**Kick-off: layout marking robot**

Road authorities and municipal survey offices want to stop sending two people out with a pole and a spray can. They tender for a small battery-driven wheeled robot that finds its place by satellite and sprays points and lines on roads and building sites. We plan 300 a year.

**Use**
- Marks within 20 mm at 4 km/h; at least 7 km/h between jobs.
- 8 hours a charge at 36 V, the depots' battery voltage.
- Climbs 15% on firm site ground and survives 3 g shocks.
- Clears 40 mm stones. Nozzle height adjustable from 50 to 80 mm.
- Ready for work, at most 1,000 mm long, 800 wide and 700 high.
- One person lifts it into a van: 20 kg at most, battery and receiver off.

**Must fit**
- Any 65 mm marking can, body 157 to 300 mm, one-inch valve cup, used valve down: up to 0.75 kg of paint at 4 bar. The valve needs 2 mm of travel at 25 N; stiff ones take 40 N.
- A survey receiver up to 1.5 kg, with 5/8-11 thread, 12 V and RS232.

**Safety and weather**
- A latching emergency stop, reachable from both sides, halts it within 1.5 m from full speed, even with a dead controller.
- One person can push it off the road with a flat battery.
- Electronics housing to IP65.

**Tender terms**
- Can and battery change without tools.
- Wearing parts come from the open market, since buyers score ten years of upkeep.

**Money and shop**
Works cost is at most €3,500 without the receiver, and no dedicated tool may cost over €5,000. We are a small tube and sheet-metal fabricator with one TIG bay and no moulding presses.

## Design

I start with the loads. The tender's lifting limit points to about 23 kg complete, and 0.75 kg of paint brings that to 24 kg, or 235 N. A 15% climb with 5% rolling drag takes 235 × 0.20 = 47 N. A 3 g shock is about 700 N. The 20 mm tolerance shapes the layout more than any of these.

**Paint, axle and antenna on one line**

If the nozzle hangs 300 mm ahead of the axle, one degree of heading error moves the mark by 5 mm. I therefore put the nozzle almost on the axle line, 6 mm behind it, and the receiver directly above the nozzle. Heading then hardly matters. Tilt still does: the antenna is some 550 mm above the nozzle, so one degree shifts it by about 10 mm. A taller mast would make that worse, and an inertial sensor has to correct the rest.

Two driven wheels and a caster suit this layout, because the robot turns about its own nozzle. Four skid-steered wheels would scrub over fresh paint and need two more motors.

For the drive I compare a gearmotor with its own shaft and bearings against a geared bicycle hub. The hub wins on price and on spares, since tyre, tube and motor are all sold openly. With a 382 mm tyre the climb needs 47 × 0.191 / 2 = 4.5 N m a wheel, and a 250 W, 36 V hub gives about 7 N m continuously. Its 20-tooth sun and 88-tooth ring reduce by 4.4, and each of three nylon planets passes 7 / 0.044 / 3 = 53 N. At 660 degrees a second the robot does 7.9 km/h.

These hubs are made to be held at both ends, 100 mm apart. So the frame tube runs forward inside the wheel, loops round it and returns outside, 18 mm clear of the tyre. Four 6 mm plates with open slots take the axles. At 20 N m peak each plate holds 10 N m. A nut at 30 N m clamps with about 12 kN, whose friction alone holds some 16 N m, and tab washers back it up.

The masses put the centre of gravity about 160 mm behind the axle and 240 mm up. Driving caster first, 235 × 160 / 240 = 157 N of thrust lifts the caster, which is 15 N m a wheel. The driver is limited to 12 N m in that sense.

**A frame one person can lift**

The frame holds about 5.4 m of 25 mm tube. In 6061 with a 2 mm wall that weighs 2.1 kg. In steel with a 1.5 mm wall it weighs 4.7 kg, and the stripped robot would exceed 20 kg. Aluminium it is, bent in the T4 temper.

For strength I put the whole 3 g load midway between the axle and the caster's farthest position, on the two inner rails alone: 706 × 585 / 4 / 2 = 52 N m each. With a section modulus of 770 mm³ that gives 67 MPa, against roughly 80 MPa for welded 6061. The outer rails help, so I accept it.

Two hoops, 96 mm apart, carry the receiver on top and the spray tool below. The caster bolts through a deck and a turned boss at the nose, and two flat stays lead its push into the inner rails. All of this is bent, sawn, turned or laser-cut stock, which one TIG bay can join in a jig. Holes that must line up after welding, those for the hoops' four top bolts, are drilled last in one jig. Closed tubes get 3 mm vents.

**Valves that differ from can to can**

The can stands valve down on its valve cup, because dome and seam heights vary between makes. A spring strip presses on its base with 21 N/mm × 2.5 mm = 52 N, more than the stiffest valve's 40 N. The stop above it slides 143 mm for the range of cans. Three screws would hold it well but need a key, and they would stand too close together for fingers, so one knob on a 50 mm stem clamps it from in front. At 1 N m by hand its M5 thread pulls with about 1,000 N. With friction of 0.15 on both sides of the channel that holds 300 N, against 52 N from the spring and some 30 N from can and stop in a 3 g shock.

A solenoid directly over the nozzle would sit where the can is. I put it behind the can and use a lever pivoted in front. The solenoid pulls 110 mm from the pivot, and the nozzle's washer bears at 61 mm. So 40 N at the valve asks for 22 N, and the plunger's weight for 1 N more, against 26 N rated. The 8 mm stroke raises the lever by 4.4 mm; 1.5 mm is free play, so that a low nozzle isn't held open, and 2.9 mm lifts the valve. Where a valve bottoms early, a spring with 24 N of preload yields and the plunger still closes.

The stroke takes about 60 ms. At 4 km/h that is 67 mm of road, so the controller must switch early.

Pulling one knob lets the can holder tip 25 degrees for loading. It turns on two stock spacing sleeves under penny washers, since turned bushes would be wearing parts of our own. Holder, lever and stop are bare stainless sheet, since they get scraped and wiped with solvent. The channel that carries them is powder-coated aluminium, and four screws in slots set its height.

**Stopping with a dead controller**

A disc brake on each hub that takes every stop from full speed wears and needs adjustment. Instead, relays whose resting contacts join the motor phases through resistors brake whenever power or controller fails. I estimate 12 N m a wheel at full speed, or 126 N. Since that falls with speed, the stopping distance is about 24 × 2.2² / 126 = 0.9 m, and near 1 m with the rotors' inertia. A rotary switch parts the phases for pushing, and also bars driving.

**Housing, power and cables**

A moulded housing of our own would break the tooling limit many times over. I buy a polycarbonate enclosure, machined by its supplier, with sealed fittings and a membrane vent. Inside, a 2 mm aluminium tray carries the electronics and spreads the driver's heat. The wheel discs are vacuum formed, because a turned tool is cheap.

A 36 V, 17.4 Ah rack battery holds 626 Wh, or 78 W over 8 hours. Electronics take about 20 W and the solenoid 5 W while holding, which leaves some 50 W for the wheels. The pack slides sideways off its rail after a quarter turn of the key.

Motor leads loop from the inner axle ends to plugs on the box. The receiver lead has its slack coiled in front of the can, enough for the holder's swing.

**Building and repairing it**

The frame is welded, drilled and coated. Then come wheels and caster, the mast and tool carrier, the bench-tested box, the spray tool, the receiver and the battery. A wheel drops out after two nuts and one plug. The solenoid leaves with its cover by four screws, and the lever's pin pulls out for cleaning.

**Check against the brief**

The model that follows still lacks two changes that I ask for from here on. Both hold up its release, the parking brake first.

- Size: met. 688 mm wide and 604 high; 804 long, or 905 with the caster swung outward.
- Mass: met as drawn. 23 kg less 4.0 for the battery and 0.9 for the receiver is 18.1 kg; to be weighed with the parking brake.
- Marking within 20 mm at 4 km/h: to be tested, with tilt correction and valve timing.
- Transit speed: met, 7.9 km/h.
- 15% climb: met, 4.5 of 7 N m; the motor rating is an estimate to confirm.
- 36 V: met. 8 hours: to be tested; the energy budget has no reserve, so the wheels' average over a day's work must first be worked out against their 50 W.
- 3 g: 67 MPa in the rails by calculation; the welded frame is to be tested.
- Stones: met while driving, 44 mm under the clevis. Nozzle: met, 46 to 91 mm.
- Cans: the size range is met, and so is the valve's 2 mm of travel, with 2.9. A stiff valve on a can 1 mm shorter than the stop's setting is not safely held, as the spring then gives only 31 N; the stop must be reset. The strip's successor has to be softer, losing at most 12 N over that millimetre.
- Receiver: thread, supply and data line met. So is 1.5 kg: at 3 g its 44 N puts 44 × 0.34 = 15 N m on the hoops, 20 MPa even in one leg.
- Emergency stop: latching met, by a twist-release button; reach met, 344 mm in from either side. Distance: about 1 m on the level, to be tested; missed on a slope, where it creeps on.
- Pushing with a flat battery: met as drawn, by the release switch, with 235 × 0.05 = 12 N on the level plus the motors' drag; the parking brake's lever will have to be held as well.
- IP65: every fitting is rated for it; the assembled box is to be tested.
- Changes without tools: met, by the battery's own key and, for a can of another length, by the stop's hand knob. The knob's grip in a 3 g shock is to be tested, and so is setting the stop by hand within the 0.5 mm that a stiff valve allows.
- Open-market wearing parts: met for tyres, tubes, hubs, caster, battery and the can holder's pivot sleeves; missed for the spray tool's two springs, which are made to our drawings. The tool must be redrawn round catalogue springs; whether a stock spring can press the can with 52 N in the strip's place has to be tested.
- Cost: not costed. Parts and hours must be priced against €3,500, and every dedicated tool, such as the weld jig and the forming tool, against €5,000. The TIG bay's time for 300 robots a year, about six a week, has to be worked out too. Bicycle hubs, the stock enclosure and jig-welded tube are chosen to keep the cost down, and no piece needs an injection mould of our own.

Two weak spots remain. There is no parking brake, so the robot creeps on a slope, at an estimated 0.1 m/s on 5% of smooth asphalt and 235 × (0.15 − 0.05) × 2.2 / 126 = 0.4 m/s down a 15% site ramp. Each wheel must get a spring-applied brake of at least 1.5 × 235 × 0.15 × 0.191 / 2 = 5 N m, the half in reserve because one wheel bears more when the robot stands askew, released by current, or by one lever for both, held while pushing. Since 12 + 5 N m would lift the caster, its timing against the resistors has to be worked out, as has its room beside the hub, and it eats into the 1.9 kg left for lifting and the wheels' 50 W. And a square hit on a kerb at full speed is more than this frame bears; a frame that survived it would cost the one-person lift. That stays open: the buyer has yet to say whether such hits count among the shocks. If they do, a bumper must give way by at least 2.2² / (2 × 3 × 9.81) = 0.082 m.

design.py (build123d, millimetres) builds the pieces and their assembly, and ends with product, the parts list, where each made piece names the folder of its shop programs. Its other words: bodies: what moves as one, the first standing still; joins: how the copies of a body hold; joints: a tree, each at 0 in the pose drawn; flexible: thin and springy; stops: copies that meet at the end of a range; loops: pins that close a linkage; couples: gears, screws, belts and cables; followers: pushed along until they touch; rolls: how it runs on the floor; springs: their two ends; cables: drawn only; order: each copy with the way it comes from, and how far; show: about six seconds of the product at work; along: threaded on before the wire is fixed; bends: pressed aside as the other moves; carries: the load of its use; yearly: how many are made in a year; spec: the ratings, loads, sizes and flows of such a product; drives: what moves each axis; tools: tool points with their payload. Part 1 of 5:

FILE: design.py
"""Three-wheeled survey marking robot. x runs along the wheel axle, +y toward the caster, and the axle lies at y = 0."""
import math

from build123d import *


# ---------------------------------------------------------------- Frame
WIDTH, LENGTH = 688, 804
TUBE_D = 25
TUBE_WALL = 2
TYRE_D = 382
AXLE_Z = TYRE_D / 2
RAIL_RISE = 38  # rails above the axle
RAIL_Z = AXLE_Z + RAIL_RISE
INNER_X = 202.5  # inner rails and hoop legs
OUTER_X = (WIDTH - TUBE_D) / 2
LOOP_R = (OUTER_X - INNER_X) / 2  # every bend of the side tube
LOOP_Y = -220
NOSE_Y = LOOP_Y + LENGTH - TUBE_D
SHOULDER_Y = 358  # the outer rail turns toward the nose here
SHOULDER_ANGLE = 38
NOSE_X = OUTER_X - (NOSE_Y - SHOULDER_Y) * math.tan(math.radians(SHOULDER_ANGLE))
SPLICE_Y = 150  # the inner rail is a piece of its own from here, so that its end can be coped
INNER_RAIL_L = SHOULDER_Y + (OUTER_X - INNER_X) / math.tan(math.radians(SHOULDER_ANGLE)) - SPLICE_Y
COPE_LAND = 7  # a coped end stops this far short of the other tube's axis
VENT_D = 3
HOOP_H, HOOP_PITCH = 235, 96
HOOP_R = 62
HOOP_Z = RAIL_Z + HOOP_H
MAST_Y = 6  # receiver, can and nozzle share this upright axis
HOOP_YS = (MAST_Y - HOOP_PITCH / 2, MAST_Y + HOOP_PITCH / 2)
TIE_X = 49
TOP_BOLT_X = TIE_X
TOP_BOLTS = [(side * TOP_BOLT_X, way * HOOP_PITCH / 2) for way in (-1, 1) for side in (-1, 1)]
SLEEVE_D, SLEEVE_HOLE, SLEEVE_BORE = 12.5, 12.7, 9.2  # welded into the hoops, so that the top bolts clamp solid metal, and bored in one jig after welding
CLEAR = {2.5: 2.9, 3: 3.4, 4: 4.5, 5: 5.5, 6: 6.6, 8: 9, 12: 13}  # clearance holes by thread
PLATE_T = 6
WHEEL_X = 263
HUB_WIDTH = 100  # front bicycle hub, over the locknuts
AXLE_D, AXLE_FLATS, AXLE_L = 12, 10, 160
AXLE_SLOT = 10.3
AXLE_PLATE_TOP_W, AXLE_PLATE_FOOT_W, AXLE_PLATE_DROP, AXLE_PLATE_R = 66, 46, 24, 5
INNER_PLATE_RISE = RAIL_RISE - math.sqrt((TUBE_D / 2) ** 2 - (WHEEL_X - HUB_WIDTH / 2 - PLATE_T - INNER_X) ** 2)
OUTER_PLATE_RISE = RAIL_RISE + 2
SIDE_TAB_Y, SIDE_TAB_W, SIDE_TAB_H, SIDE_TAB_HOLE_DROP = 112, 32, 34, 21  # takes the side mount of the spray tool
BEARER_W, BEARER_T, BEARER_L = 30, 5, 420
BOX_BOLT_X, BOX_BOLT_Y = 120, 103
DECK_T, DECK_W, DECK_R = 3, 480, 3
DECK_YS = (356, 480)
DECK_Z = RAIL_Z + TUBE_D / 2
DECK_TONGUE_ROOT, DECK_TONGUE_TIP = 170, 90
DECK_WINDOW, DECK_WINDOW_XS, DECK_WINDOW_Y = (106, 22), (-120, 0, 120), -35
BOSS_D, BOSS_H, BOSS_COPE = 32, 33.5, 4
CASTER_Y = NOSE_Y - TUBE_D / 2 - BOSS_D / 2 + BOSS_COPE
STAY_ANGLE = 38  # two webs under the deck lead the caster's knocks into the inner rails
EDGE = 0.5  # lead-in chamfers

# ---------------------------------------------------------------- Receiver mount
TOP_PLATE, TOP_PLATE_R = 116, 5
TOP_PLATE_HOLE = 8  # takes up the scatter of the welded carrier's threads
TOP_PLATE_Z = HOOP_Z + TUBE_D / 2
POST_D, POST_H, POST_WASHER = 25, 53.5, (8.4, 30, 1.5)
STUD_D, STUD_PITCH, STUD_L = 15.875, 25.4 / 11, 16  # 5/8-11 UNC, the survey instrument thread
STUD_RELIEF_D, STUD_RELIEF_L, STUD_CHAMFER = 12.5, 4.15, 1.5
POST_THREAD, POST_THREAD_L, POST_DRILL_D, POST_DRILL_L = 8, 17, 6.8, 22
POST_Z = TOP_PLATE_Z + PLATE_T + POST_WASHER[2]
RECEIVER_Z = POST_Z + POST_H
RECEIVER_D, RECEIVER_H, RADOME_D = 208, 66, 180
BUMPER_ZS, BUMPER_RIBS, BUMPER_RIB_ANGLE = (25, 50), 12, 7
BUTTON_ANGLE, BUTTON_Z, BUTTON_WELL, BUTTON = -125, 39, (22, 9), (17, 5)  # the oval in the bumper, under the keypad
KEYPAD_ANGLE, RADOME_SEAMS = -115, [(80, 52, 56, 14), (80, 110, 104, 34), (-92, 70, 110, 34)]  # middle, length, width, corner
SEAM_W, SEAM_DEPTH = 1, 0.6
RECEIVER_SOCKET = (-40, -66, 12)  # mouth of the data socket, from the mount
DUST_CAP_AT, TIE_Z, TIE_TAIL = (-98, -64, 468), 313, 55

# ---------------------------------------------------------------- Motor wheel (z along the axle, outward)
SPOKES, SPOKE_D, SPOKE_R = 20, 2.3, 59.5
FLANGE_D, FLANGE_Z, FLANGE_T = 128, 24, 3
RIM_W, RIM_INNER_R, RIM_SEAT_R, RIM_OUTER_R = 28, 144, 152.5, 158.5  # ETRTO 305
TYRE_W, KNOB_H, KNOB_PITCHES = 46, 4, 56
KNOB_ROWS = [(0, KNOB_H, 0), (-31, KNOB_H, 0.5), (31, KNOB_H, 0.5), (-62, KNOB_H - 1, 0), (62, KNOB_H - 1, 0)]  # degrees from the crown, height, stagger
VALVE_ANGLE = -27
SHELL_D, SHELL_BORE, SHELL_FACE_Z, SHELL_DOME_D = 112, 105, 30, 92
MODULE, SUN_TEETH, PLANET_TEETH, BACKLASH = 1, 20, 34, 0.06
RING_TEETH = SUN_TEETH + 2 * PLANET_TEETH
PLANET_R = MODULE * (SUN_TEETH + PLANET_TEETH) / 2
PLANET_ANGLES = (0, 120, 240)
GEAR_ZS, RING_GEAR_D = (17, 27), 98
STATOR_D, STATOR_ZS, STATOR_TEETH, MAGNETS = 88, (-17, 3), 18, 20
ROTOR_D, ROTOR_FACE_Z, AXLE_BODY_D = 101, 13, 17
CARRIER_ZS, HALL_Z, COVER_Z = (28, 32), -25, -27
SUN_SCREW_R, COVER_SCREW_R = 16, 56
AXLE_COLLAR_D, ROTOR_SPACER_D, SUN_SPACER_D, SUN_BORE = 20, 15, 14.5, 15
BEARINGS = {"608": (8, 22, 7), "6001": (12, 28, 8), "6003": (17, 35, 10), "6901": (12, 24, 6)}
COVER_BEARING_Z, SHELL_BEARING_Z, ROTOR_BEARING_ZS, PLANET_BEARING_Z = -41, 34, (-1, 7), 20
DISC_T, DISC_HOLE, DISC_LAND_R, DISC_R, DISC_EDGE_Z, DISC_LIP = 2, 94, 58, 142, 19.5, 5
DISC_SCREWS, DISC_SCREW_R = 5, 51.5
DISC_SCREW_ANGLES = range(0, 360, 360 // DISC_SCREWS)
TAB_WASHER_T = 2.5

# ---------------------------------------------------------------- Caster
CASTER_D, CASTER_W, CASTER_RIM_D, CASTER_TRAIL = 175, 46, 96, 50
FORK_W, FORK_T, FORK_TOP = 62, 3, 201
CASTER_TOP = DECK_Z - BOSS_H

# ---------------------------------------------------------------- Electronics box (origin in the middle of the seam)
BOX_Y, BOX_H, LID_H = 215, 96.5, 32
SEAM_Z = RAIL_Z - TUBE_D / 2 + BOX_H
BOX_SCREW_X, BOX_SCREW_Y = 173, 125  # every corner radius is struck from the lid screws
BOX_CORNERS = [(side * BOX_SCREW_X, way * BOX_SCREW_Y) for side in (-1, 1) for way in (-1, 1)]
BOX_CORNER_R, BOX_BAND_R, BOX_FLANGE_R, BOX_POST_R, LID_POST_R = 6, 7, 10, 9, 9.5
BOX_FLANGE_H, BOX_BAND_H, LID_FLANGE_H, BOX_EDGE_R, LID_EDGE_R = 3, 10, 5.5, 4, 5
WALL, DRAFT, POST_INSIDE_R = 2.5, 0.75, 8.5
INSERT_D, INSERT_L, POST_CORE_D, LID_SINK_D = 6, 5, 10.4, 12
FLOOR_BOSS_D, FLOOR_BOSS_H, INSERT_HOLE_L = 12, 6.5, 7  # blind, so that no screw passes the floor
FLOOR_RIB_T, FLOOR_RIB_H, FLOOR_RIB_XS, FLOOR_RIB_YS = 1.5, 3, (-80, 0, 80), (-60, 60)
GROOVE_FROM, GROOVE_W, GROOVE_H, TONGUE_W, TONGUE_H = 1.2, 3.6, 4, 1.5, 1.4
SEAL_W, SEAL_T, SEAL_SEAT_W, SEAL_SEAT_H = 2, 1.5, 3, 1.2  # the flat seals under the fittings are squeezed by 20%
# Openings in the walls: wall, place along it, depth under the seam, hole
MOTOR_PORTS = [("front", side * 142, 64, 16.2) for side in (-1, 1)]
TOOL_PORT = ("front", -135, 22, 13.5)
RELEASE_PORT = ("front", -102, 27, 22.3)
BATTERY_PORT = ("right", 96, 40, 20.5)
USB_PORT = ("left", 82, 41, 22.5)
VENT_PORT = ("rear", 100, 30, 12.2)
ROUND_PORTS = [*MOTOR_PORTS, TOOL_PORT, RELEASE_PORT, BATTERY_PORT, USB_PORT, VENT_PORT]
DATA_PORT, DATA_CUTOUT, DATA_CUTOUT_R = ("front", -102, 57), (19.8, 11.4), 3  # D-sub, nine pins
DATA_SCREWS, DATA_SCREW_HOLE = [(side * 12.5, 0) for side in (-1, 1)], 3.1  # the D-sub standard's 25 mm centres
DATA_FLANGE, DATA_FLANGE_T, DATA_THREAD_L, DATA_SHELL, DATA_EAR_T, DATA_HOOD_L = (38, 20), 10, 4.5, (19, 11), 6, 30
STOP_AT, STOP_HOLE = (0, 7), 22.3
BEACON_AT, BEACON_HOLE, BEACON_D, BEACON_H, BEACON_FLUTES = (-92, 0), 16.2, 72, 60, 24
PUCK_AT, PUCK_HOLE, PUCK_D, PUCK_H = (138, -92), 12.2, 46, 14
STOP_TRAVEL = 5
RELEASE_D, RELEASE_BEZEL_H, RELEASE_KNOB_D, RELEASE_KNOB_H, RELEASE_TURN = 32, 3, 27, 14, 90
RELEASE_SHAFT_D, RELEASE_NECK, RELEASE_BLOCK, RELEASE_WAFERS, RELEASE_WAFER_T = 8, 13, 32, 4, 12

# ---------------------------------------------------------------- Inside the box (from its middle)
SHEET_T = 2
TRAY, TRAY_R, TRAY_SCREW_X = (312, 228), 12, 145
TRAY_Z = SEAM_Z - BOX_H + WALL + FLOOR_BOSS_H
TRAY_TOP = TRAY_Z + SHEET_T
STANDOFF_H, STANDOFF_D = 12, 4.2
BOARD_Z = TRAY_Z + STANDOFF_H
BOARD_AT, BOARD, BOARD_T, BOARD_R, BOARD_HOLE = (-82, -14), (140, 100), 1.6, 3, 3.2
BOARD_HOLES = [(x, y) for x in (-65, 0, 65) for y in (-45, 45)]
BOARD_PLUGS = {"tool": (-48, -43), "receiver": (-22, -43), "release": (12, -43), "drive": (28, -43), "lamp": (46, -43),
               "supply": (46, 42), "brake": (33, 42), "relay": (19, 42), "stop": (-18, 42), "computer": (-44, 42)}
BRAKE_AT, BRAKE, BRAKE_HOLES = (39, -89), (170, 44), [(0, -1), *((x, y) for x in (-80, 80) for y in (-17, 17))]
BRAKE_PLUGS = {"coils": (0, 10), "left": (-11, -14), "right": (11, -14)}
COMPUTER_AT, COMPUTER, COMPUTER_HOLES = (-70, 72), (85, 56), [(x, y) for x in (-19, 39) for y in (-24.5, 24.5)]
USB_YS, USB_ZS = (18, 0), (4, 11.5)  # two stacks of two sockets
DRIVER_AT, DRIVER, DRIVER_HOLES = (82, -18), (123, 83, 25), [(x, y) for x in (-56, 56) for y in (-25, 25)]
MODEM_AT, MODEM, MODEM_HOLES = (10, 80), (40, 48, 16), [(0, y) for y in (-28, 28)]
RELAY_AT, RELAY, RELAY_HOLES = (75, 75), (30, 30, 32), [(0, y) for y in (-21, 21)]
FUSE_AT, FUSE, FUSE_HOLES = (130, 62), (22, 36, 24), [(0, y) for y in (-23, 23)]
UNIT_FOOT_T = 3


def spread(at, points):
    return [(at[0] + x, at[1] + y) for x, y in points]


UNIT_SCREWS = spread(DRIVER_AT, DRIVER_HOLES) + spread(MODEM_AT, MODEM_HOLES) + spread(RELAY_AT, RELAY_HOLES) + spread(FUSE_AT, FUSE_HOLES)
BOARD_SCREWS = spread(BOARD_AT, BOARD_HOLES) + spread(BRAKE_AT, BRAKE_HOLES)
BOX_BOLTS = [(side * BOX_BOLT_X, way * BOX_BOLT_Y) for way in (-1, 1) for side in (-1, 1)]
TRAY_SCREWS = [(side * TRAY_SCREW_X, way * BOX_BOLT_Y) for way in (-1, 1) for side in (-1, 1)]
CLINCH = {4: (5.4, 7.9, 2), 5: (6.4, 8.7, 2)}  # hole, body, height

# ---------------------------------------------------------------- Battery (origin on the deck, in its middle plane)
BATTERY_Y, BATTERY_W, BATTERY_ZS, BATTERY_R = 423, 110, (2.5, 64), 4
BATTERY_XS = (-232, -168, 194, 204)  # handle end, case, contact end
RAIL_XS, RAIL_FOOT_W, RAIL_HEAD_W, RAIL_H, RAIL_HEAD_T = (-160, 190), 40, 56, 8, 3
RAIL_GROOVE_W, RAIL_RIB_W, RAIL_SCREW_XS = 11, 12, (-105, 30, 170)
RAIL_TIP_W, RAIL_NOSE_L, RAIL_RAMP_H, RAIL_RAMP_ANGLE, SLOT_FLARE, SLOT_FLARE_L = 24, 24, 2, 30, 2.5, 8  # these lead the pack onto its rail
BLOCK_L, BLOCK_W, BLOCK_H, BLOCK_R, BLOCK_SCREWS = 34, 104, 53, 32, [(222, y) for y in (-22, 22)]
KEY_X, KEY_Z, KEY_D, CHARGE_X = -188, 30, 14, -197
BOLT_Y, BOLT_D, BOLT_THROW, BOLT_TIP_Z, CRANK_D, CRANK_T, CRANK_PIN_D, YOKE, LOCK_PLAY = 36, 8, 7, -4, 20, 3, 4, (20, 10), 0.1
MAIN_FUSE, MAIN_FUSE_Z = (12, 19, 5), 45  # a blade fuse, changed with the pack off

# ---------------------------------------------------------------- Spray tool (origin on the can's axis, at the channel's foot)
TOOL_Z = 50
THIN_T = 1.5
CHANNEL_HALF, CHANNEL_H = 39, 352  # to the inside of the facets
FLANGE_Y, FLANGE_TOP, LIP_X, LIP_L, LIP_FOOT, FLANGE_FOOT_X, FLANGE_FOOT_R = -14, 336, 65, 11, 122, 50, 5
LOCK_WINDOW, LOCK_WINDOW_Z = (5, 12), 108  # in the right bend, under the lock
HEIGHT_BOLT_X, HEIGHT_BOLT_ZS, TOOL_LIFT = 52, (228, 293), 45
FACETS = (-45, 0, 45)
CAN_D, CAN_H, CAN_RANGE = 65, 180, (157, 300)  # 65 mm aerosol can
CUP_Z, CUP_H = 14.5, 15  # the can stands on its valve cup, so that its dome and seam have no say in the nozzle's height
CAN_Z = CUP_Z + CUP_H
STOP_GAP = 4  # between the can's base and the plate; the can spring lies in it
STOP_Z, STOP_BOLT_RISE, STOP_TAB, STOP_TAB_R = CAN_Z + CAN_H + STOP_GAP, 12, (22, 21), 3
STRAP_H, STRAP_END = 16, 9
STOP_STEM_D, STOP_STEM_L, STOP_KNOB_H, STOP_SHANK_L, STOP_THREAD_L = 9, 50, 12, 10, 6  # the stem brings the knob out past the stop's tongue
STOP_KINK_Y, STOP_TONGUE_L, STOP_SLOPE = 7, 20, 5
LEAF_T, LEAF_R, LEAF_W, LEAF_TOE_W, LEAF_PRELOAD = 0.3, 1.5, 68, 30, 2.5
LEAF_HEEL_Y, LEAF_RIDGE_Y, LEAF_FOOT_Y, LEAF_TOE_Y, LEAF_LAND = 33, 5, -8.5, -12, 1.5
WINDOW_FROM, WINDOW_H = 10, 20
PIVOT_Y, PIVOT_Z, PIVOT_D = 9, 10, 8
BUSH_PLAY, BUSH_END_PLAY, BUSH_BORE, BUSH_EDGE = 0.1, 0.5, 5.3, 0.3  # the end play suits a stock sleeve, 6 long
PIVOT_WASHER = (5.3, 15, 1.2)
HOLDER_HALF, HOLDER_H, HOLDER_MOUTH, HOLDER_BEVEL, HOLDER_CORNER_R = 34, 174, 42, (13, 36), 4  # its facets guide the can's rim within 1.4
BUSH_L = CHANNEL_HALF + SHEET_T + BUSH_END_PLAY - HOLDER_HALF - THIN_T
HOLDER_SCREW_X, HOLDER_SCREW_ZS, RELIEF_FROM, RELIEF_H = 9, (72, 98), 12.5, 11  # four screws in the rear facet; the bend is relieved beside each
HOLDER_NOTCH_FROM, HOLDER_NOTCH_H, HOLDER_TILT = 10, 17, 25
TILT_STOP_R, TILT_STOP_ANGLE, TILT_STOP_D, TILT_SLOT_W = 28, 28, 5, 6  # two screws in curved slots end the holder's swing
TILT_STOP_Y, TILT_STOP_Z = PIVOT_Y - TILT_STOP_R * math.sin(math.radians(TILT_STOP_ANGLE)), PIVOT_Z + TILT_STOP_R * math.cos(math.radians(TILT_STOP_ANGLE))
SHUT_STOP_Z, SHUT_STOP_L = 160, 12  # the shut holder meets a set screw, which is set so that the lock's pin drops in
HEEL_Y, HEEL_H = 15, 8  # the channel's foot is cut back here for the holder's heel
LOCK_Y, LOCK_Z, LOCK_PIN_D, LOCK_EYE, LOCK_THREAD, LOCK_TRAVEL, KNOB_D = -33, 136, 6, (7.5, 6.6), 10, 6, 25
LUG_YS, LUG_ZS, LUG_NOSE_Z, LUG_SHOULDER_Y = (-43, 4), (120, 162), 144, -28
BRACKET_X, BRACKET_ZS, BRACKET_SCREW_X, BRACKET_SCREW_ZS, BRACKET_HOLE = 44.5, (116, 164), 55, (124, 157), 10.2
SEAT_ZS, SEAT_CORNER_R = (-5, 28), 3
SEAT_PLAY, SEAT_RELIEF = 0.05, 0.7  # the open holder springs onto the two side flats; the other facets stand clear of it
SEAT_SCREW_Y, SEAT_THREAD_L, SEAT_DRILL_D, SEAT_DRILL_L = -7, 8.5, 3.3, 11
SEAT_STEPS = [(56, 22), (48, 17.5), (34, CUP_Z), (26, SEAT_ZS[0])]  # diameter and floor of each ring; the third takes the one-inch valve cup
SEAT_DRAIN_AT, SEAT_DRAIN_D = (-26, 1), 3.3  # in the first ring
FOOT_W, FOOT_Y, FOOT_CHAMFER, FOOT_ROOT_R = 34, -64, 16, 6.5
SLOT_W, SLOT_R, SLOT_STEPS = 24, 5.5, [(-62, 11), (-34, 16)]  # front end and roof of the lever's slot, in the foot and under the rings
PIVOT_THREAD_L, PIVOT_DRILL_D, PIVOT_DRILL_L = 12, 4.2, 14.5
LEVER_W, LEVER_ZS, LEVER_YS, LEVER_WEB_END, LEVER_TAIL_Y = 23, (-4, 8), (-57, 67), 41, 46
PIN_D, PIN_Y, PIN_Z, LEVER_EYE, NOZZLE_HOLE = 4, -52, 0.5, 4.1, 13.5
LINK_Z = PIN_Z - PIN_D / 2
PIN_HEAD, PIN_CLIP, STEM_CLIP = (6, 1), (3.2, 7, 0.6), (5, 11, 0.7)  # the lever's pin pulls out for cleaning, once its E-clip is off
VALVE_PLAY, VALVE_TRAVEL, LEVER_SWING = 1.5, 3, (-12, 4.3)  # the lever rests this far under the nozzle's washer, and sinks further as the holder tips
SOLENOID, SOLENOID_T, SOLENOID_AXIS, SOLENOID_Z, SOLENOID_HOLES, SOLENOID_STROKE = (40, 33, 60), 3, 17, 88, 28, 8
COIL_D, CORE_L, POLE_L, PLUNGER_D, ROD_D, STEM_D, BOOT_D, BOOT_L = 28, 20, 5, 14, 12, 6, 18, 14
REST_RING_T, PLUNGER_PLAY = 2, 0.2
SOLENOID_SETTING = 3  # set once, from behind, for the lever's play over a gauge in the seat
STEM_TIP_Z, GUIDE_Z, GUIDE_D, GUIDE_BORE, GUIDE_FLANGE_D, GUIDE_FLANGE_T = 3, 6, 9, 6.2, 14, 2
OVERTRAVEL, SPRING_WIRE, SPRING_D, SPRING_COILS, SPRING_FREE, SPRING_L = 4, 1.2, 12, 9, 37, 22  # 1.6 N a millimetre, 24 N as fitted
SPRING_Z, GUIDE_L = GUIDE_Z + GUIDE_FLANGE_T, GUIDE_FLANGE_T + SPRING_L - OVERTRAVEL
CLEVIS_GAP, CLEVIS_W, CLEVIS_FOOT, CLEVIS_R, CLEVIS_HOLE = LEVER_W + 1, 16, 4.5, 4, 6.3
CLEVIS_TOP = SPRING_Z + SPRING_L + THIN_T
COVER_HALF, COVER_BACK_Y, COVER_H, COVER_GAP = 25, 77, 130, 0.5
COVER_FLANGE_END, COVER_SCREW_AT, COVER_SCREW_ZS = 14, 7, (52, 112)  # along the channel's slanted facets, from their middles
SOLENOID_Y = COVER_BACK_Y - SHEET_T - SOLENOID_AXIS
GRIP_AT, GRIP_HOLE, GRIP_NOTCH = (46, 30), 8, 4.5
GRIP_BARB_D, GRIP_BARB_LAND, GRIP_NOSE_D, GRIP_NOSE_L = 9, 1, 7, 4  # the cord grip's cone leads its barb through the cover's hole
HANGER_W, HANGER_H, HANGER_L, HANGER_R = 20, 12, 116, 2  # the two rectangular tubes under the hoops
HANGER_BUSH_D, PILOT_D, PILOT_L, HANGER_BUSH_PLAY = 11, 8.6, 5, 0.1  # only the left hanger has pilots, so that no weld lies between two of them
HANGER_BUSH_H, HANGER_NUT_H = HANGER_H + PILOT_L, HANGER_H - EDGE
CARRIER_Z = HOOP_Z - TUBE_D / 2 - HANGER_H  # the carrier's origin is in its top edge
CARRIER_HALF, CARRIER_LEG_X, CARRIER_H = 61.5, 44, 176
CARRIER_KNEE_Y, CARRIER_BACK = 8, (30, 54)  # where its slanted sides begin and end
HANGER_X = CARRIER_HALF - HANGER_W / 2
LATTICE_BAR, LATTICE_R, LATTICE_ZS, BACK_CELL, SIDE_CELL = 6, 1.5, (-31, -88, -145), (44, 50), (38, 50)

ON_BASE = (Align.CENTER, Align.CENTER, Align.MIN)
UNDER_TOP = (Align.CENTER, Align.CENTER, Align.MAX)
ALONG_X, ALONG_Y, FLIPPED = (0, 90, 0), (-90, 0, 0), (180, 0, 0)


# ================================================================ Sketches that several pieces share
def sin(degrees):
    return math.sin(math.radians(degrees))


def cos(degrees):
    return math.cos(math.radians(degrees))


def tan(degrees):
    return math.tan(math.radians(degrees))


def half_section(*points):
    """The (radius, z) outline of a round piece."""
    with BuildSketch(Plane.XZ) as section:
        Polygon(*points, align=None)
    return section.sketch


def ring_section(bore, outside, z0, z1):
    return half_section((bore / 2, z0), (outside / 2, z0), (outside / 2, z1), (bore / 2, z1))


def tube_section(plane):
    with BuildSketch(plane) as section:
        Circle(TUBE_D / 2)
        Circle(TUBE_D / 2 - TUBE_WALL, mode=Mode.SUBTRACT)
    return section.sketch


def folded_section(plane, middle, t, radius=None):
    """Sheet of thickness t along a middle line; the inside radius of every bend is t, unless it is given."""
    radius = radius or t
    points = [Vector(*p) for p in middle]
    ways = [(b - a).normalized() for a, b in zip(points, points[1:])]
    normals = [Vector(-w.Y, w.X) for w in ways]
    mitres = [normals[0], *((a + b) / (1 + a.dot(b)) for a, b in zip(normals, normals[1:])), normals[-1]]
    with BuildSketch(plane) as section:
        Polygon(*(p + m * t / 2 for p, m in zip(points, mitres)), *reversed([p - m * t / 2 for p, m in zip(points, mitres)]), align=None)
        for point, mitre, a, b in zip(points[1:], mitres[1:], ways, ways[1:]):
            inward = mitre * math.copysign(t / 2, a.cross(b).Z)
            fillet(section.vertices().sort_by_distance(point + inward)[0], radius)
            fillet(section.vertices().sort_by_distance(point - inward)[0], radius + t)
    return section.sketch


def octagon_back(half):
    """The four corners that bound the three rear facets."""
    corner = half * tan(22.5)
    return [(-half, corner), (-corner, half), (corner, half), (half, corner)]


def facet(angle, half):
    """The plane of the octagon's facet that faces this far round from +y: its y points up and its z outward."""
    return Plane((half * sin(angle), half * cos(angle), 0), x_dir=(-cos(angle), sin(angle), 0), z_dir=(sin(angle), cos(angle), 0))


def window_plan(half, start):
    """Takes out the rear facet with its two bends, square to the slanted facets and `start` from their middles."""
    right = [facet(45, half).from_local_coords((start, 0, depth)) for depth in (-2, 6)]
    points = [(p.X, p.Y) for p in right] + [(right[1].X, half + 6)]
    with BuildSketch() as plan:
        Polygon(*points, *reversed([(-x, y) for x, y in points]), align=None)
    return plan.sketch


def gear_outline(plane, teeth, tip, root, thinning):
    """Involute teeth of 20 degrees, one of them centred on x; tip and root in modules from the pitch circle."""
    pitch_r = MODULE * teeth / 2
    base_r, tip_r, root_r = pitch_r * cos(20), pitch_r + tip * MODULE, pitch_r - root * MODULE

    def flank(r, turn, side):
        pressure = math.acos(min(base_r / r, 1))
        half = (math.pi * MODULE / 2 - thinning) / (2 * pitch_r) + tan(20) - math.radians(20) - math.tan(pressure) + pressure
        return (r * math.cos(turn + side * half), r * math.sin(turn + side * half))

    low_r, step, edges = max(base_r, root_r), 2 * math.pi / teeth, []
    for turn in (k * step for k in range(teeth)):
        for side in (-1, 1):
            edges.append(Edge.make_three_point_arc(*(flank(r, turn, side) for r in (low_r, pitch_r, tip_r))))
            if root_r < low_r:
                edges.append(Edge.make_line(flank(root_r, turn, side), flank(low_r, turn, side)))
        edges.append(Edge.make_line(flank(tip_r, turn, -1), flank(tip_r, turn, 1)))
        edges.append(Edge.make_line(flank(root_r, turn, 1), flank(root_r, turn + step, -1)))
    with BuildSketch(plane) as outline:
        add(Face(Wire(edges)))
    return outline.sketch


def hexagon(flats, z=0):
    with BuildSketch(Plane.XY.offset(z)) as outline:
        RegularPolygon(flats / 2, 6, major_radius=False)
    return outline.sketch


# ================================================================ Frame
def make_side_tube():
    """Inner leg, loop round the wheel, outer rail and half of the nose. Turned over, it is the other side."""
    with BuildPart() as tube:
        with BuildLine() as path:
            leg = Line((INNER_X, SPLICE_Y), (INNER_X, LOOP_Y + LOOP_R))
            loop = JernArc(leg @ 1, leg % 1, LOOP_R, 180)
            FilletPolyline(loop @ 1, (OUTER_X, SHOULDER_Y), (NOSE_X, NOSE_Y), (0, NOSE_Y), radius=LOOP_R)
        sweep(tube_section(Plane(leg @ 0, z_dir=leg % 0)), path.wire())
    return tube.part


INNER_RAIL_CUT = INNER_RAIL_L - COPE_LAND / sin(SHOULDER_ANGLE)
INNER_RAIL_VENT_Y = 60


def make_inner_rail():
    with BuildPart() as rail:
        extrude(tube_section(Plane.ZX), INNER_RAIL_CUT + TUBE_D)
        with Locations(Location((0, INNER_RAIL_L, 0), (0, 0, SHOULDER_ANGLE))):
            Box(4 * TUBE_D, 8 * TUBE_D, 2 * TUBE_D, mode=Mode.SUBTRACT, align=(Align.MIN, Align.CENTER, Align.CENTER))
            Box(2 * COPE_LAND, 8 * TUBE_D, 2 * TUBE_D, mode=Mode.SUBTRACT)  # mitre
            Cylinder(TUBE_D / 2, 8 * TUBE_D, rotation=ALONG_Y, mode=Mode.SUBTRACT)  # cope for the side tube
        with Locations(Location((-TUBE_D / 2, INNER_RAIL_VENT_Y, 0), ALONG_X)):
            Cylinder(VENT_D / 2, 4 * TUBE_WALL, mode=Mode.SUBTRACT)
    return rail.part


def make_hoop():
    with BuildPart() as hoop:
        with BuildLine(Plane.XZ) as path:
            FilletPolyline((-INNER_X, COPE_LAND), (-INNER_X, HOOP_H), (INNER_X, HOOP_H), (INNER_X, COPE_LAND), radius=HOOP_R)
        sweep(tube_section(Plane((-INNER_X, 0, COPE_LAND))), path.wire())
        with Locations((-INNER_X, 0, 0), (INNER_X, 0, 0)):
            Cylinder(TUBE_D / 2, 2 * TUBE_D, rotation=ALONG_Y, mode=Mode.SUBTRACT)  # copes for the rails
        with Locations((-TOP_BOLT_X, 0, HOOP_H), (TOP_BOLT_X, 0, HOOP_H)):
            Cylinder(SLEEVE_HOLE / 2, 2 * TUBE_D, mode=Mode.SUBTRACT)
        with Locations((0, 0, HOOP_H)):  # vent for welding, on the underside, where the receiver plate keeps the rain off
            Cylinder(VENT_D / 2, TUBE_D, align=UNDER_TOP, mode=Mode.SUBTRACT)
    return hoop.part


def make_hoop_sleeve():
    with BuildPart() as sleeve:
        Cylinder(SLEEVE_D / 2, TUBE_D)
        Hole(SLEEVE_BORE / 2)
    return sleeve.part


def make_hoop_tie():
    with BuildPart() as tie:
        extrude(tube_section(Plane.ZX), HOOP_PITCH / 2 - COPE_LAND, both=True)
        with Locations((0, -HOOP_PITCH / 2, 0), (0, HOOP_PITCH / 2, 0)):
            Cylinder(TUBE_D / 2, 2 * TUBE_D, rotation=ALONG_X, mode=Mode.SUBTRACT)
        Cylinder(VENT_D / 2, TUBE_D, align=UNDER_TOP, mode=Mode.SUBTRACT)
    return tie.part


def axle_plate_outline(rise):
    with BuildSketch() as outline:
        Polygon((-AXLE_PLATE_FOOT_W / 2, -AXLE_PLATE_DROP), (AXLE_PLATE_FOOT_W / 2, -AXLE_PLATE_DROP), (AXLE_PLATE_TOP_W / 2, rise), (-AXLE_PLATE_TOP_W / 2, rise), align=None)
        fillet(outline.vertices().group_by(Axis.Y)[0], AXLE_PLATE_R)
        with BuildSketch(mode=Mode.SUBTRACT):  # slot for an M12 hub axle with 10 mm flats
            Circle(AXLE_D / 2)
            Rectangle(AXLE_D, 2 * AXLE_PLATE_DROP, align=(Align.CENTER, Align.MAX))
            Rectangle(AXLE_SLOT, 4 * AXLE_PLATE_DROP, mode=Mode.INTERSECT)
        chamfer([v for v in outline.vertices().group_by(Axis.Y)[0] if abs(v.X) < AXLE_SLOT], 3 * EDGE)
    return outline.sketch


def make_inner_axle_plate():
    with BuildPart() as plate:
        extrude(axle_plate_outline(INNER_PLATE_RISE), PLATE_T)
    return plate.part


def make_outer_axle_plate():
    with BuildPart() as plate:
        extrude(axle_plate_outline(OUTER_PLATE_RISE), PLATE_T)
    return plate.part


def make_side_tab():
    with BuildPart() as tab:
        with BuildSketch() as outline:
            Rectangle(SIDE_TAB_W, SIDE_TAB_H, align=(Align.CENTER, Align.MAX))
            fillet(outline.vertices().group_by(Axis.Y)[0], AXLE_PLATE_R)
            with Locations((0, -SIDE_TAB_HOLE_DROP)):
                Circle(CLEAR[8] / 2, mode=Mode.SUBTRACT)
        extrude(amount=PLATE_T)
    return tab.part


def make_box_bearer():
    with BuildPart() as bearer:
        Box(BEARER_L, BEARER_W, BEARER_T, align=UNDER_TOP)
        with Locations((-BOX_BOLT_X, 0), (BOX_BOLT_X, 0)):
            Hole(CLEAR[5] / 2)
    return bearer.part


def make_deck():
    """Carries the battery; its tongue lies on the nose and takes the caster's bolt. Origin under the battery's middle."""
    rear, front, nose = DECK_YS[0] - BATTERY_Y, DECK_YS[1] - BATTERY_Y, NOSE_Y + SHEET_T - BATTERY_Y
    right = [(DECK_W / 2, rear), (DECK_W / 2, front), (DECK_TONGUE_ROOT / 2, front), (DECK_TONGUE_TIP / 2, nose)]
    with BuildPart() as deck:
        with BuildSketch() as outline:
            Polygon(*right, *reversed([(-x, y) for x, y in right]), align=None)
            fillet(outline.vertices(), DECK_R)
            with Locations(*((x, DECK_WINDOW_Y) for x in DECK_WINDOW_XS)):
                RectangleRounded(*DECK_WINDOW, DECK_R, mode=Mode.SUBTRACT)
            with Locations(*((x, 0) for x in RAIL_SCREW_XS), *BLOCK_SCREWS):
                Circle(CLEAR[5] / 2, mode=Mode.SUBTRACT)
            with Locations((0, CASTER_Y - BATTERY_Y)):
                Circle(CLEAR[12] / 2, mode=Mode.SUBTRACT)
            with Locations((KEY_X, BOLT_Y)):  # the battery's lock shoots its bolt through here
                Circle(CLEAR[BOLT_D] / 2, mode=Mode.SUBTRACT)
        extrude(amount=DECK_T)
    return deck.part


BOSS_COPE_AT = (0, NOSE_Y - CASTER_Y, RAIL_Z - CASTER_TOP)


def make_caster_boss():
    """Welded to the deck and, along its cope, to the nose, which takes the knock of a kerb."""
    with BuildPart() as boss:
        revolve(ring_section(CLEAR[12], BOSS_D, 0, BOSS_H), Axis.Z)
        chamfer(boss.edges().filter_by(GeomType.CIRCLE).group_by(SortBy.RADIUS)[-1], EDGE)
        with Locations(BOSS_COPE_AT):
            Cylinder(TUBE_D / 2, BOSS_D, rotation=ALONG_X, mode=Mode.SUBTRACT)
    return boss.part


STAY_L = INNER_X / cos(STAY_ANGLE)
STAY_CUT = STAY_L - COPE_LAND / cos(STAY_ANGLE)


def make_caster_stay():
    """From the caster's boss, on the origin, to the inner rail. Turned over, it is the other side."""
    with BuildPart() as stay:
        with Locations((BOSS_D / 2, 0)):
            Box(STAY_L, PLATE_T, TUBE_D, align=(Align.MIN, Align.CENTER, Align.CENTER))
        with Locations(Location((STAY_CUT, 0, 0), (0, 0, STAY_ANGLE))):
            Box(2 * TUBE_D, 4 * TUBE_D, 2 * TUBE_D, mode=Mode.SUBTRACT, align=(Align.MIN, Align.CENTER, Align.CENTER))  # mitre
        with Locations(Location((STAY_L, 0, 0), (0, 0, STAY_ANGLE))):
            Cylinder(TUBE_D / 2, 4 * TUBE_D, rotation=ALONG_Y, mode=Mode.SUBTRACT)  # cope for the inner rail
    return stay.part


# ================================================================ Receiver and its mount
def make_receiver_plate():
    with BuildPart() as plate:
        with BuildSketch():
            RectangleRounded(TOP_PLATE, TOP_PLATE, TOP_PLATE_R)
            Circle(CLEAR[POST_THREAD] / 2, mode=Mode.SUBTRACT)
            with Locations(*TOP_BOLTS):
                Circle(TOP_PLATE_HOLE / 2, mode=Mode.SUBTRACT)
        extrude(amount=PLATE_T)
    return plate.part


def make_post():
    with BuildPart() as post:
        Cylinder(POST_D / 2, POST_H, align=ON_BASE)
        chamfer(post.edges().filter_by(GeomType.CIRCLE), EDGE)
        revolve(ring_section(0, STUD_D, POST_H, POST_H + STUD_L), Axis.Z)
        chamfer(post.edges().sort_by(Axis.Z)[-1], STUD_CHAMFER)
        revolve(ring_section(STUD_RELIEF_D, POST_D, POST_H, POST_H + STUD_RELIEF_L), Axis.Z, mode=Mode.SUBTRACT)
        Cylinder(POST_THREAD / 2, POST_THREAD_L, align=ON_BASE, mode=Mode.SUBTRACT)
        Cylinder(POST_DRILL_D / 2, POST_DRILL_L, align=ON_BASE, mode=Mode.SUBTRACT)
    return post.part


def make_receiver_housing():
    low, high = BUMPER_ZS
    with BuildPart() as housing:
        revolve(half_section((STUD_D / 2, 0), (22, 0), (30, 10), (70, 16), (RECEIVER_D / 2 - 9, low), (RADOME_D / 2, low), (RADOME_D / 2, high),
                             (0, high), (0, STUD_L + 2), (STUD_D / 2, STUD_L + 2)), Axis.Z)
        with Locations(RECEIVER_SOCKET):
            Cylinder(8, 14, align=ON_BASE)
            Cylinder(4.5, 8, align=ON_BASE, mode=Mode.SUBTRACT)
    return housing.part


def seam_plan(z, covers):
    """The seams round the receiver's covers, seen from above."""
    with BuildSketch(Plane.XY.offset(z).rotated((0, 0, KEYPAD_ANGLE))) as plan:
        for middle, length, width, corner in reversed(covers):
            with Locations((middle, 0)):
                RectangleRounded(length, width, corner)
                RectangleRounded(length - 2 * SEAM_W, width - 2 * SEAM_W, corner - SEAM_W, mode=Mode.SUBTRACT)
    return plan.sketch


def bumper_section(depth=0):
    (low, high), r = BUMPER_ZS, RECEIVER_D / 2 - depth
    return half_section((RADOME_D / 2, low), (r - 5.5, low), (r - 3.5, low + 2.5), (r - 2, high - 5.5 - depth), (RADOME_D / 2, high - depth))


def make_receiver_bumper():
    (low, high), r = BUMPER_ZS, RECEIVER_D / 2
    with BuildPart() as bumper:
        revolve(bumper_section(), Axis.Z)
        extrude(seam_plan(low, RADOME_SEAMS[1:]), high - low, mode=Mode.SUBTRACT)  # the covers' seams run on down the bumper
        revolve(bumper_section(SEAM_DEPTH), Axis.Z)
        rib = revolve(half_section((r - 7, low + 1), (r - 3.5, low), (r - 1, low + 2.5), (r + 0.5, high - 5.5), (r - 2.5, high - 3.6), (r - 7, high - 6)), Axis.Z, BUMPER_RIB_ANGLE, mode=Mode.PRIVATE)
        with PolarLocations(0, BUMPER_RIBS, BUTTON_ANGLE + (360 / BUMPER_RIBS - BUMPER_RIB_ANGLE) / 2):
            add(rib)
        with BuildSketch(facet(90 - BUTTON_ANGLE, r - 5)), Locations((0, BUTTON_Z)):
            SlotOverall(*BUTTON_WELL)
            SlotOverall(*BUTTON, mode=Mode.SUBTRACT)
        extrude(amount=5, mode=Mode.SUBTRACT)
    return bumper.part


def make_receiver_radome():
    base = BUMPER_ZS[1]
    with BuildPart() as radome:
        with BuildSketch(Plane.XZ):
            with BuildLine():
                TangentArc((0, RECEIVER_H), (RADOME_D / 2, base), tangent=(1, 0))
                Polyline((RADOME_D / 2, base), (0, base), (0, RECEIVER_H))
            make_face()
        dome = revolve(axis=Axis.Z)
        add(extrude(seam_plan(base + SEAM_DEPTH, RADOME_SEAMS), RECEIVER_H, mode=Mode.PRIVATE) - Pos(0, 0, -SEAM_DEPTH) * dome, mode=Mode.SUBTRACT)  # seams of the keypad and the radio's cover
    return radome.part


def make_receiver_plug():
    with BuildPart() as plug:
        revolve(half_section((0, 7), (4.5, 7), (4.5, 0), (6.5, 0), (6.5, -24), (4, -32), (3.2, -44), (0, -44)), Axis.Z)
    return plug.part


def make_dust_cap():
    with BuildPart() as cap:
        revolve(half_section((0, 0), (4, 0), (6, 2), (6, 14), (4, 14), (4, 5), (0, 5)), Axis.Z)
    return cap.part


def make_cable_tie():
    r, t, width = TUBE_D / 2 + 0.05, 1.1, 3.6
    with BuildPart() as tie:
        revolve(ring_section(2 * r, 2 * (r + t), -width / 2, width / 2), Axis.Z)
        with Locations((r + 0.5, 0)):
            Box(5, 6, 6, align=(Align.MIN, Align.CENTER, Align.CENTER))
            Box(TIE_TAIL, t, width, align=(Align.MIN, Align.CENTER, Align.CENTER))
    return tie.part


# ================================================================ Geared hub motor, laced into its rim
def make_hub_axle():
    end, shoulder = AXLE_L / 2, HUB_WIDTH / 2
    with BuildPart() as axle:
        revolve(half_section((0, -end), (AXLE_D / 2, -end), (AXLE_D / 2, -shoulder), (AXLE_BODY_D / 2, -shoulder), (AXLE_BODY_D / 2, ROTOR_BEARING_ZS[0]),
                             (AXLE_D / 2, ROTOR_BEARING_ZS[0]), (AXLE_D / 2, end), (0, end)), Axis.Z)
        revolve(ring_section(0, AXLE_COLLAR_D, COVER_BEARING_Z + BEARINGS["6003"][2], STATOR_ZS[0]), Axis.Z)  # shoulders of the cover's bearing and the stator
        with Locations(*((0, side * AXLE_FLATS, way * (end + shoulder) / 2) for side in (-1, 1) for way in (-1, 1))):
            Box(AXLE_D, AXLE_FLATS, end - shoulder, mode=Mode.SUBTRACT)
        revolve(ring_section(0, 7, -end, HALL_Z + 4), Axis.Z, mode=Mode.SUBTRACT)  # cable bore
        with Locations((0, 0, HALL_Z - 1)):
            Box(6, AXLE_BODY_D, 9, align=(Align.CENTER, Align.MIN, Align.CENTER), mode=Mode.SUBTRACT)  # the wires leave here
        with Locations((AXLE_D / 2, 0, CARRIER_ZS[0])):
            Box(4, 3, 6, align=ON_BASE)  # key of the planet carrier
    return axle.part


def make_hub_spacer():
    """The outer nut clamps this, the inner rings, the planet carrier and the two spacers below against the axle's shoulder."""
    with BuildPart() as spacer:
        revolve(ring_section(AXLE_D, AXLE_BODY_D - 1, SHELL_BEARING_Z + BEARINGS["6001"][2], HUB_WIDTH / 2), Axis.Z)
    return spacer.part


def make_sun_spacer():
    with BuildPart() as spacer:
        revolve(ring_section(AXLE_D, SUN_SPACER_D, ROTOR_BEARING_ZS[1] + BEARINGS["6901"][2], CARRIER_ZS[0]), Axis.Z)
    return spacer.part


def make_rotor_spacer():
    with BuildPart() as spacer:
        revolve(ring_section(AXLE_D, ROTOR_SPACER_D, ROTOR_BEARING_ZS[0] + BEARINGS["6901"][2], ROTOR_BEARING_ZS[1]), Axis.Z)
    return spacer.part


def make_stator():
    low, high = STATOR_ZS
    with BuildPart() as stator:
        with BuildSketch(Plane.XY.offset(low)):
            Circle(STATOR_D / 2)
            Circle(STATOR_D / 2 - 2, mode=Mode.SUBTRACT)
            Circle(28)
            Circle(23, mode=Mode.SUBTRACT)
            with PolarLocations(35, STATOR_TEETH):
                Rectangle(16, 5)
            with PolarLocations(STATOR_D / 2 - 1, STATOR_TEETH, 180 / STATOR_TEETH):
                Rectangle(4, 2, mode=Mode.SUBTRACT)
        extrude(amount=high - low)
        revolve(half_section((AXLE_BODY_D / 2, low), (23, low), (23, low + 4), (12, low + 4), (12, low + 13), (AXLE_BODY_D / 2, low + 13)), Axis.Z)
        with Locations((0, 0, low)), PolarLocations(17.5, 4, 45):
            Cylinder(4, 10, mode=Mode.SUBTRACT)
    return stator.part


def make_winding():
    low, high = STATOR_ZS
    with BuildPart() as winding:
        with BuildSketch(Plane((28.5, 0, (low + high) / 2), x_dir=(0, 1, 0), z_dir=(1, 0, 0))):
            RectangleRounded(9.6, high - low + 10, 4)
            Rectangle(5, high - low, mode=Mode.SUBTRACT)
        coil = extrude(amount=12.5, mode=Mode.PRIVATE)
        with PolarLocations(0, STATOR_TEETH):
            add(coil)
        revolve(ring_section(52, 60, low - 4, low - 1), Axis.Z)  # the wires that link the coils
    return winding.part


def make_hall_board():
    with BuildPart() as board:
        revolve(ring_section(40, STATOR_D - 2, HALL_Z, HALL_Z + 1.6), Axis.Z, 180)
        with Locations((0, 0, HALL_Z + 1.6)):
            with PolarLocations(STATOR_D / 2 - 1.7, 3, 30, 120, endpoint=True):
                Box(1.2, 4, STATOR_ZS[0] - HALL_Z - 1.6, align=ON_BASE)  # three Hall sensors
            with PolarLocations(22, 2, 20, 140, endpoint=True):
                Cylinder(2, STATOR_ZS[0] - HALL_Z - 1.6, align=ON_BASE)
    return board.part


def make_rotor():
    r, face, low, seat = ROTOR_D / 2, ROTOR_FACE_Z, STATOR_ZS[0] - 1, BEARINGS["6901"][1] / 2
    first, second = ROTOR_BEARING_ZS
    with BuildPart() as rotor:
        revolve(half_section((r - 3, low), (r, low), (r, face - 2), (r - 2, face), (seat, face), (seat, second), (seat - 2, second), (seat - 2, second - 2), (seat, second - 2),
                             (seat, first), (20, first), (20, face - 3), (r - 3, face - 3)), Axis.Z)
        with Locations((0, 0, face)):
            with PolarLocations(35, 3):
                Hole(4.5, 4)
            with PolarLocations(SUN_SCREW_R, 3, 60):
                Hole(1.5, 8)
    return rotor.part


def make_magnets():
    with BuildPart() as magnets:
        revolve(ring_section(STATOR_D + 1, ROTOR_D - 6, *STATOR_ZS), Axis.Z)
        with PolarLocations(STATOR_D / 2, MAGNETS):
            Box(5.5, 1, 40, mode=Mode.SUBTRACT)
    return magnets.part

def make_sun():
    with BuildPart() as sun:
        revolve(ring_section(0, 40, ROTOR_FACE_Z, ROTOR_FACE_Z + 2), Axis.Z)
        extrude(gear_outline(Plane.XY.offset(ROTOR_FACE_Z + 2), SUN_TEETH, 1, 1.25, BACKLASH), GEAR_ZS[1] + 0.5 - ROTOR_FACE_Z - 2)
        Cylinder(SUN_BORE / 2, 80, mode=Mode.SUBTRACT)
        with PolarLocations(SUN_SCREW_R, 3, 60):
            Cylinder(CLEAR[3] / 2, 80, mode=Mode.SUBTRACT)
    return sun.part


def make_planet():
    with BuildPart() as planet:
        extrude(gear_outline(Plane.XY.offset(GEAR_ZS[0]), PLANET_TEETH, 1, 1.25, BACKLASH), GEAR_ZS[1] - GEAR_ZS[0])
        revolve(ring_section(0, BEARINGS["608"][1], PLANET_BEARING_Z, GEAR_ZS[1]), Axis.Z, mode=Mode.SUBTRACT)
        Cylinder(9, 80, mode=Mode.SUBTRACT)
    return planet.part


def make_ring_gear():
    low, high = GEAR_ZS
    with BuildPart() as ring:
        revolve(ring_section(0, RING_GEAR_D, low, high), Axis.Z)
        gaps = Plane.XY.offset(low).rotated((0, 0, 180 / RING_TEETH))
        extrude(gear_outline(gaps, RING_TEETH, 1.25, 0.9, -BACKLASH), high - low, mode=Mode.SUBTRACT)
    return ring.part


def make_planet_carrier():
    low, high = CARRIER_ZS
    with BuildPart() as carrier:
        revolve(half_section((AXLE_D / 2, low), (37, low), (37, high), (9, high), (9, SHELL_BEARING_Z - 0.5), (8, SHELL_BEARING_Z), (AXLE_D / 2, SHELL_BEARING_Z)), Axis.Z)
        with Locations((0, 0, low)):
            with PolarLocations(PLANET_R, len(PLANET_ANGLES)):
                Cylinder(5.5, low - GEAR_ZS[1], align=UNDER_TOP)
                Cylinder(BEARINGS["608"][0] / 2, low - GEAR_ZS[0] - 1, align=UNDER_TOP)
            with PolarLocations(25, len(PLANET_ANGLES), 60):
                Cylinder(8, 20, mode=Mode.SUBTRACT)
            with Locations((AXLE_D / 2, 0)):
                Box(4, 3, 20, mode=Mode.SUBTRACT)
    return carrier.part


def spoke_angles(side):
    return [(2 * k + (side > 0)) * 360 / SPOKES for k in range(SPOKES // 2)]


COVER_SCREW_ANGLES = [18 + 72 * k for k in range(5)]


def make_hub_shell():
    r, bore, flange, dome, seat = SHELL_D / 2, SHELL_BORE / 2, FLANGE_D / 2, SHELL_DOME_D / 2, BEARINGS["6001"][1] / 2
    near, far = FLANGE_Z - FLANGE_T / 2, FLANGE_Z + FLANGE_T / 2
    with BuildPart() as shell:
        revolve(half_section((bore, COVER_Z), (r, COVER_Z), (r, -far), (flange, -far), (flange, -near), (r, -near), (r, near), (flange, near), (flange, far), (r, far),
                             (r, SHELL_FACE_Z), (dome, SHELL_FACE_Z), (dome - 1, 36), (dome - 6, 38), (20, 40), (18, 45), (8.3, 45), (8.3, 42.5), (seat - 2, 42.5), (seat - 2, 42),
                             (seat, 42), (seat, SHELL_BEARING_Z), (dome - 6, SHELL_BEARING_Z), (dome - 4, GEAR_ZS[1]), (RING_GEAR_D / 2, GEAR_ZS[1]),
                             (RING_GEAR_D / 2, GEAR_ZS[0]), (bore, GEAR_ZS[0] - 2)), Axis.Z)
        with Locations((0, 0, COVER_Z)), PolarLocations(COVER_SCREW_R, len(COVER_SCREW_ANGLES), COVER_SCREW_ANGLES[0]):
            Cylinder(3.5, 12, align=ON_BASE)
            Cylinder(1.5, 10, align=ON_BASE, mode=Mode.SUBTRACT)
        for side in (-1, 1):
            with Locations((0, 0, side * FLANGE_Z)), PolarLocations(SPOKE_R, SPOKES // 2, spoke_angles(side)[0]):
                Cylinder(SPOKE_D / 2 + 0.1, FLANGE_T, mode=Mode.SUBTRACT)
        with Locations((0, 0, SHELL_FACE_Z)), PolarLocations(DISC_SCREW_R, DISC_SCREWS):
            Cylinder(1.5, 8, align=UNDER_TOP, mode=Mode.SUBTRACT)
    return shell.part


def make_hub_cover():
    r, bore, seat, z = SHELL_D / 2, SHELL_BORE / 2, BEARINGS["6003"][1] / 2, COVER_Z
    with BuildPart() as cover:
        revolve(half_section((r, z), (r, z - 3), (46, z - 7), (30, z - 10), (30, z - 13), (22, z - 14), (21, z - 19), (14, z - 19), (14, COVER_BEARING_Z), (seat, COVER_BEARING_Z),
                             (seat, z - 4), (21, z - 4), (24, z - 7), (45, z - 4), (48, z), (48, z + 5), (bore, z + 5), (bore, z + 3.8), (bore - 1.5, z + 3.8),
                             (bore - 1.5, z + 1.2), (bore, z + 1.2), (bore, z)), Axis.Z)
        with Locations((0, 0, z)), PolarLocations(COVER_SCREW_R, len(COVER_SCREW_ANGLES), COVER_SCREW_ANGLES[0]):
            Cylinder(4.2, 4.5, align=UNDER_TOP)
            Cylinder(CLEAR[3] / 2, 4.5, align=UNDER_TOP, mode=Mode.SUBTRACT)
    return cover.part


def make_hub_o_ring():
    with BuildPart() as ring:
        with Locations((0, 0, COVER_Z + 2.5)):
            Torus(SHELL_BORE / 2 - 0.75, 0.9)
    return ring.part


def make_hub_seal():
    with BuildPart() as seal:
        revolve(half_section((14, -46), (14, -42), (12.5, -42), (12.5, -44.5), (10.5, -44.5), (9.5, -42.5), (AXLE_BODY_D / 2 + 0.03, -43), (9.5, -46)), Axis.Z)
    return seal.part


def make_bearing_inner(size):
    bore, outside, width = BEARINGS[size]
    with BuildPart() as ring:
        revolve(ring_section(bore, bore + 0.25 * (outside - bore), 0, width), Axis.Z)
    return ring.part


def make_bearing_outer(size):
    """The outer ring, with the balls between their two seals."""
    bore, outside, width = BEARINGS[size]
    race, land = bore + 0.25 * (outside - bore) + 0.06, outside - 0.25 * (outside - bore)
    with BuildPart() as ring:
        revolve(ring_section(land, outside, 0, width), Axis.Z)
        revolve(ring_section(race, land, 0.4, width - 0.4), Axis.Z)
    return ring.part


SPOKE_ELBOW = Vector(SPOKE_R, 0, FLANGE_Z - FLANGE_T / 2 - SPOKE_D / 2 - 0.1)
SPOKE_LINE = Plane((RIM_INNER_R + 2, 0, 1), z_dir=SPOKE_ELBOW - Vector(RIM_INNER_R + 2, 0, 1))  # from the rim's bed toward the hub
SPOKE_PLACES = [Rot(0, 0, angle) * Rot(0 if side > 0 else 180, 0, 0) for side in (-1, 1) for angle in spoke_angles(side)]


def make_spoke():
    head = FLANGE_Z + FLANGE_T / 2
    with BuildPart() as spoke:
        with BuildLine() as path:
            FilletPolyline((SPOKE_R, 0, head), SPOKE_ELBOW - (0, 0, 0.6), SPOKE_LINE.origin, radius=1.8)
        with BuildSketch(Plane((SPOKE_R, 0, head))):
            Circle(SPOKE_D / 2)
        sweep(path=path.wire())
        with Locations((SPOKE_R, 0, head)):
            Cone(2.1, 1.3, 1.2, align=ON_BASE)
        with Locations(SPOKE_LINE.location):  # nipple
            Cylinder(2, 12, align=ON_BASE)
            with Locations((0, 0, -0.7)):
                Cylinder(2.8, 1.2, align=UNDER_TOP)
            Cylinder(2, 0.7, align=UNDER_TOP)
    return spoke.part


def make_rim():
    half = RIM_W / 2
    side = [(RIM_INNER_R, 6), (RIM_INNER_R + 4, half), (RIM_OUTER_R, half), (RIM_OUTER_R, half - 2), (RIM_SEAT_R, half - 2), (RIM_SEAT_R, half - 5.5), (RIM_INNER_R + 2, 5)]
    with BuildPart() as rim:
        revolve(half_section(*side, *reversed([(r, -z) for r, z in side])), Axis.Z)
        with Locations(*(place * SPOKE_LINE.location for place in SPOKE_PLACES)):
            Cylinder(2.05, 8, mode=Mode.SUBTRACT)
        with Locations(Rot(0, 0, VALVE_ANGLE) * Location((RIM_INNER_R, 0, 0), ALONG_X)):
            Cylinder(4.2, 10, mode=Mode.SUBTRACT)
    return rim.part


CROWN_R = TYRE_D / 2 - KNOB_H
CASING_R = TYRE_W / 2  # the tread is an arc of this radius
CASING_CENTRE = CROWN_R - CASING_R


def casing_point(angle, rise=0):
    return (CASING_CENTRE + (CASING_R + rise) * cos(angle), (CASING_R + rise) * sin(angle))


def casing_section(depth):
    """The tyre's section, `depth` inside its skin, down to the bead seats; each row of knobs stands on a flat."""
    bead, tread = RIM_W / 2 - 2 - depth, [casing_point(angle, -depth) for angle in (-78, -47, -15, 15, 47, 78)]
    with BuildSketch(Plane.XZ) as section:
        with BuildLine():
            Polyline(*tread)
            for side, shoulder in ((-1, tread[0]), (1, tread[-1])):
                ThreePointArc(shoulder, (RIM_OUTER_R + 2 + depth, side * (CASING_R - 4 - depth)), (RIM_OUTER_R + 0.2 + depth, side * bead))
            Polyline((RIM_OUTER_R + 0.2 + depth, bead), (RIM_SEAT_R, bead), (RIM_SEAT_R, -bead), (RIM_OUTER_R + 0.2 + depth, -bead))
        make_face()
    return section.sketch


def make_tyre():
    pitch, knobs = 360 / KNOB_PITCHES, []
    for middle, rise, shift in KNOB_ROWS:
        top = [casing_point(middle + way * 10, (CASING_R + rise) / cos(10) - CASING_R) for way in (1, -1)]
        knob = revolve(half_section(casing_point(middle - 13, -1.5), casing_point(middle + 13, -1.5), *top), Axis.Z, 0.6 * pitch)
        knobs += [knob.rotate(Axis.Z, (k + shift - 0.3) * pitch) for k in range(KNOB_PITCHES)]
    with BuildPart() as tyre:
        revolve(casing_section(0), Axis.Z)
        revolve(casing_section(2.5), Axis.Z, mode=Mode.SUBTRACT)
        add(knobs, clean=False)
    return tyre.part


def make_inner_tube():
    inner = RIM_SEAT_R - 3
    side = [*(casing_point(angle, -2.6) for angle in (15, 47, 78)), (RIM_OUTER_R + 4, 9), (inner, 5)]
    lining = [*(casing_point(angle, -3.6) for angle in (15, 47, 76)), (RIM_OUTER_R + 4.6, 8.2), (inner + 1, 4.3)]
    with BuildPart() as tube:
        for points, mode in ((side, Mode.ADD), (lining, Mode.SUBTRACT)):
            revolve(half_section(*points, *reversed([(r, -z) for r, z in points])), Axis.Z, mode=mode)
        with Locations(Rot(0, 0, VALVE_ANGLE) * Location((inner + 0.8, 0, 0), (0, -90, 0))):
            Cylinder(4, 24, align=ON_BASE)
            with Locations((0, 0, 17)):
                Cylinder(4.15, 12, align=ON_BASE)  # valve cap
    return tube.part
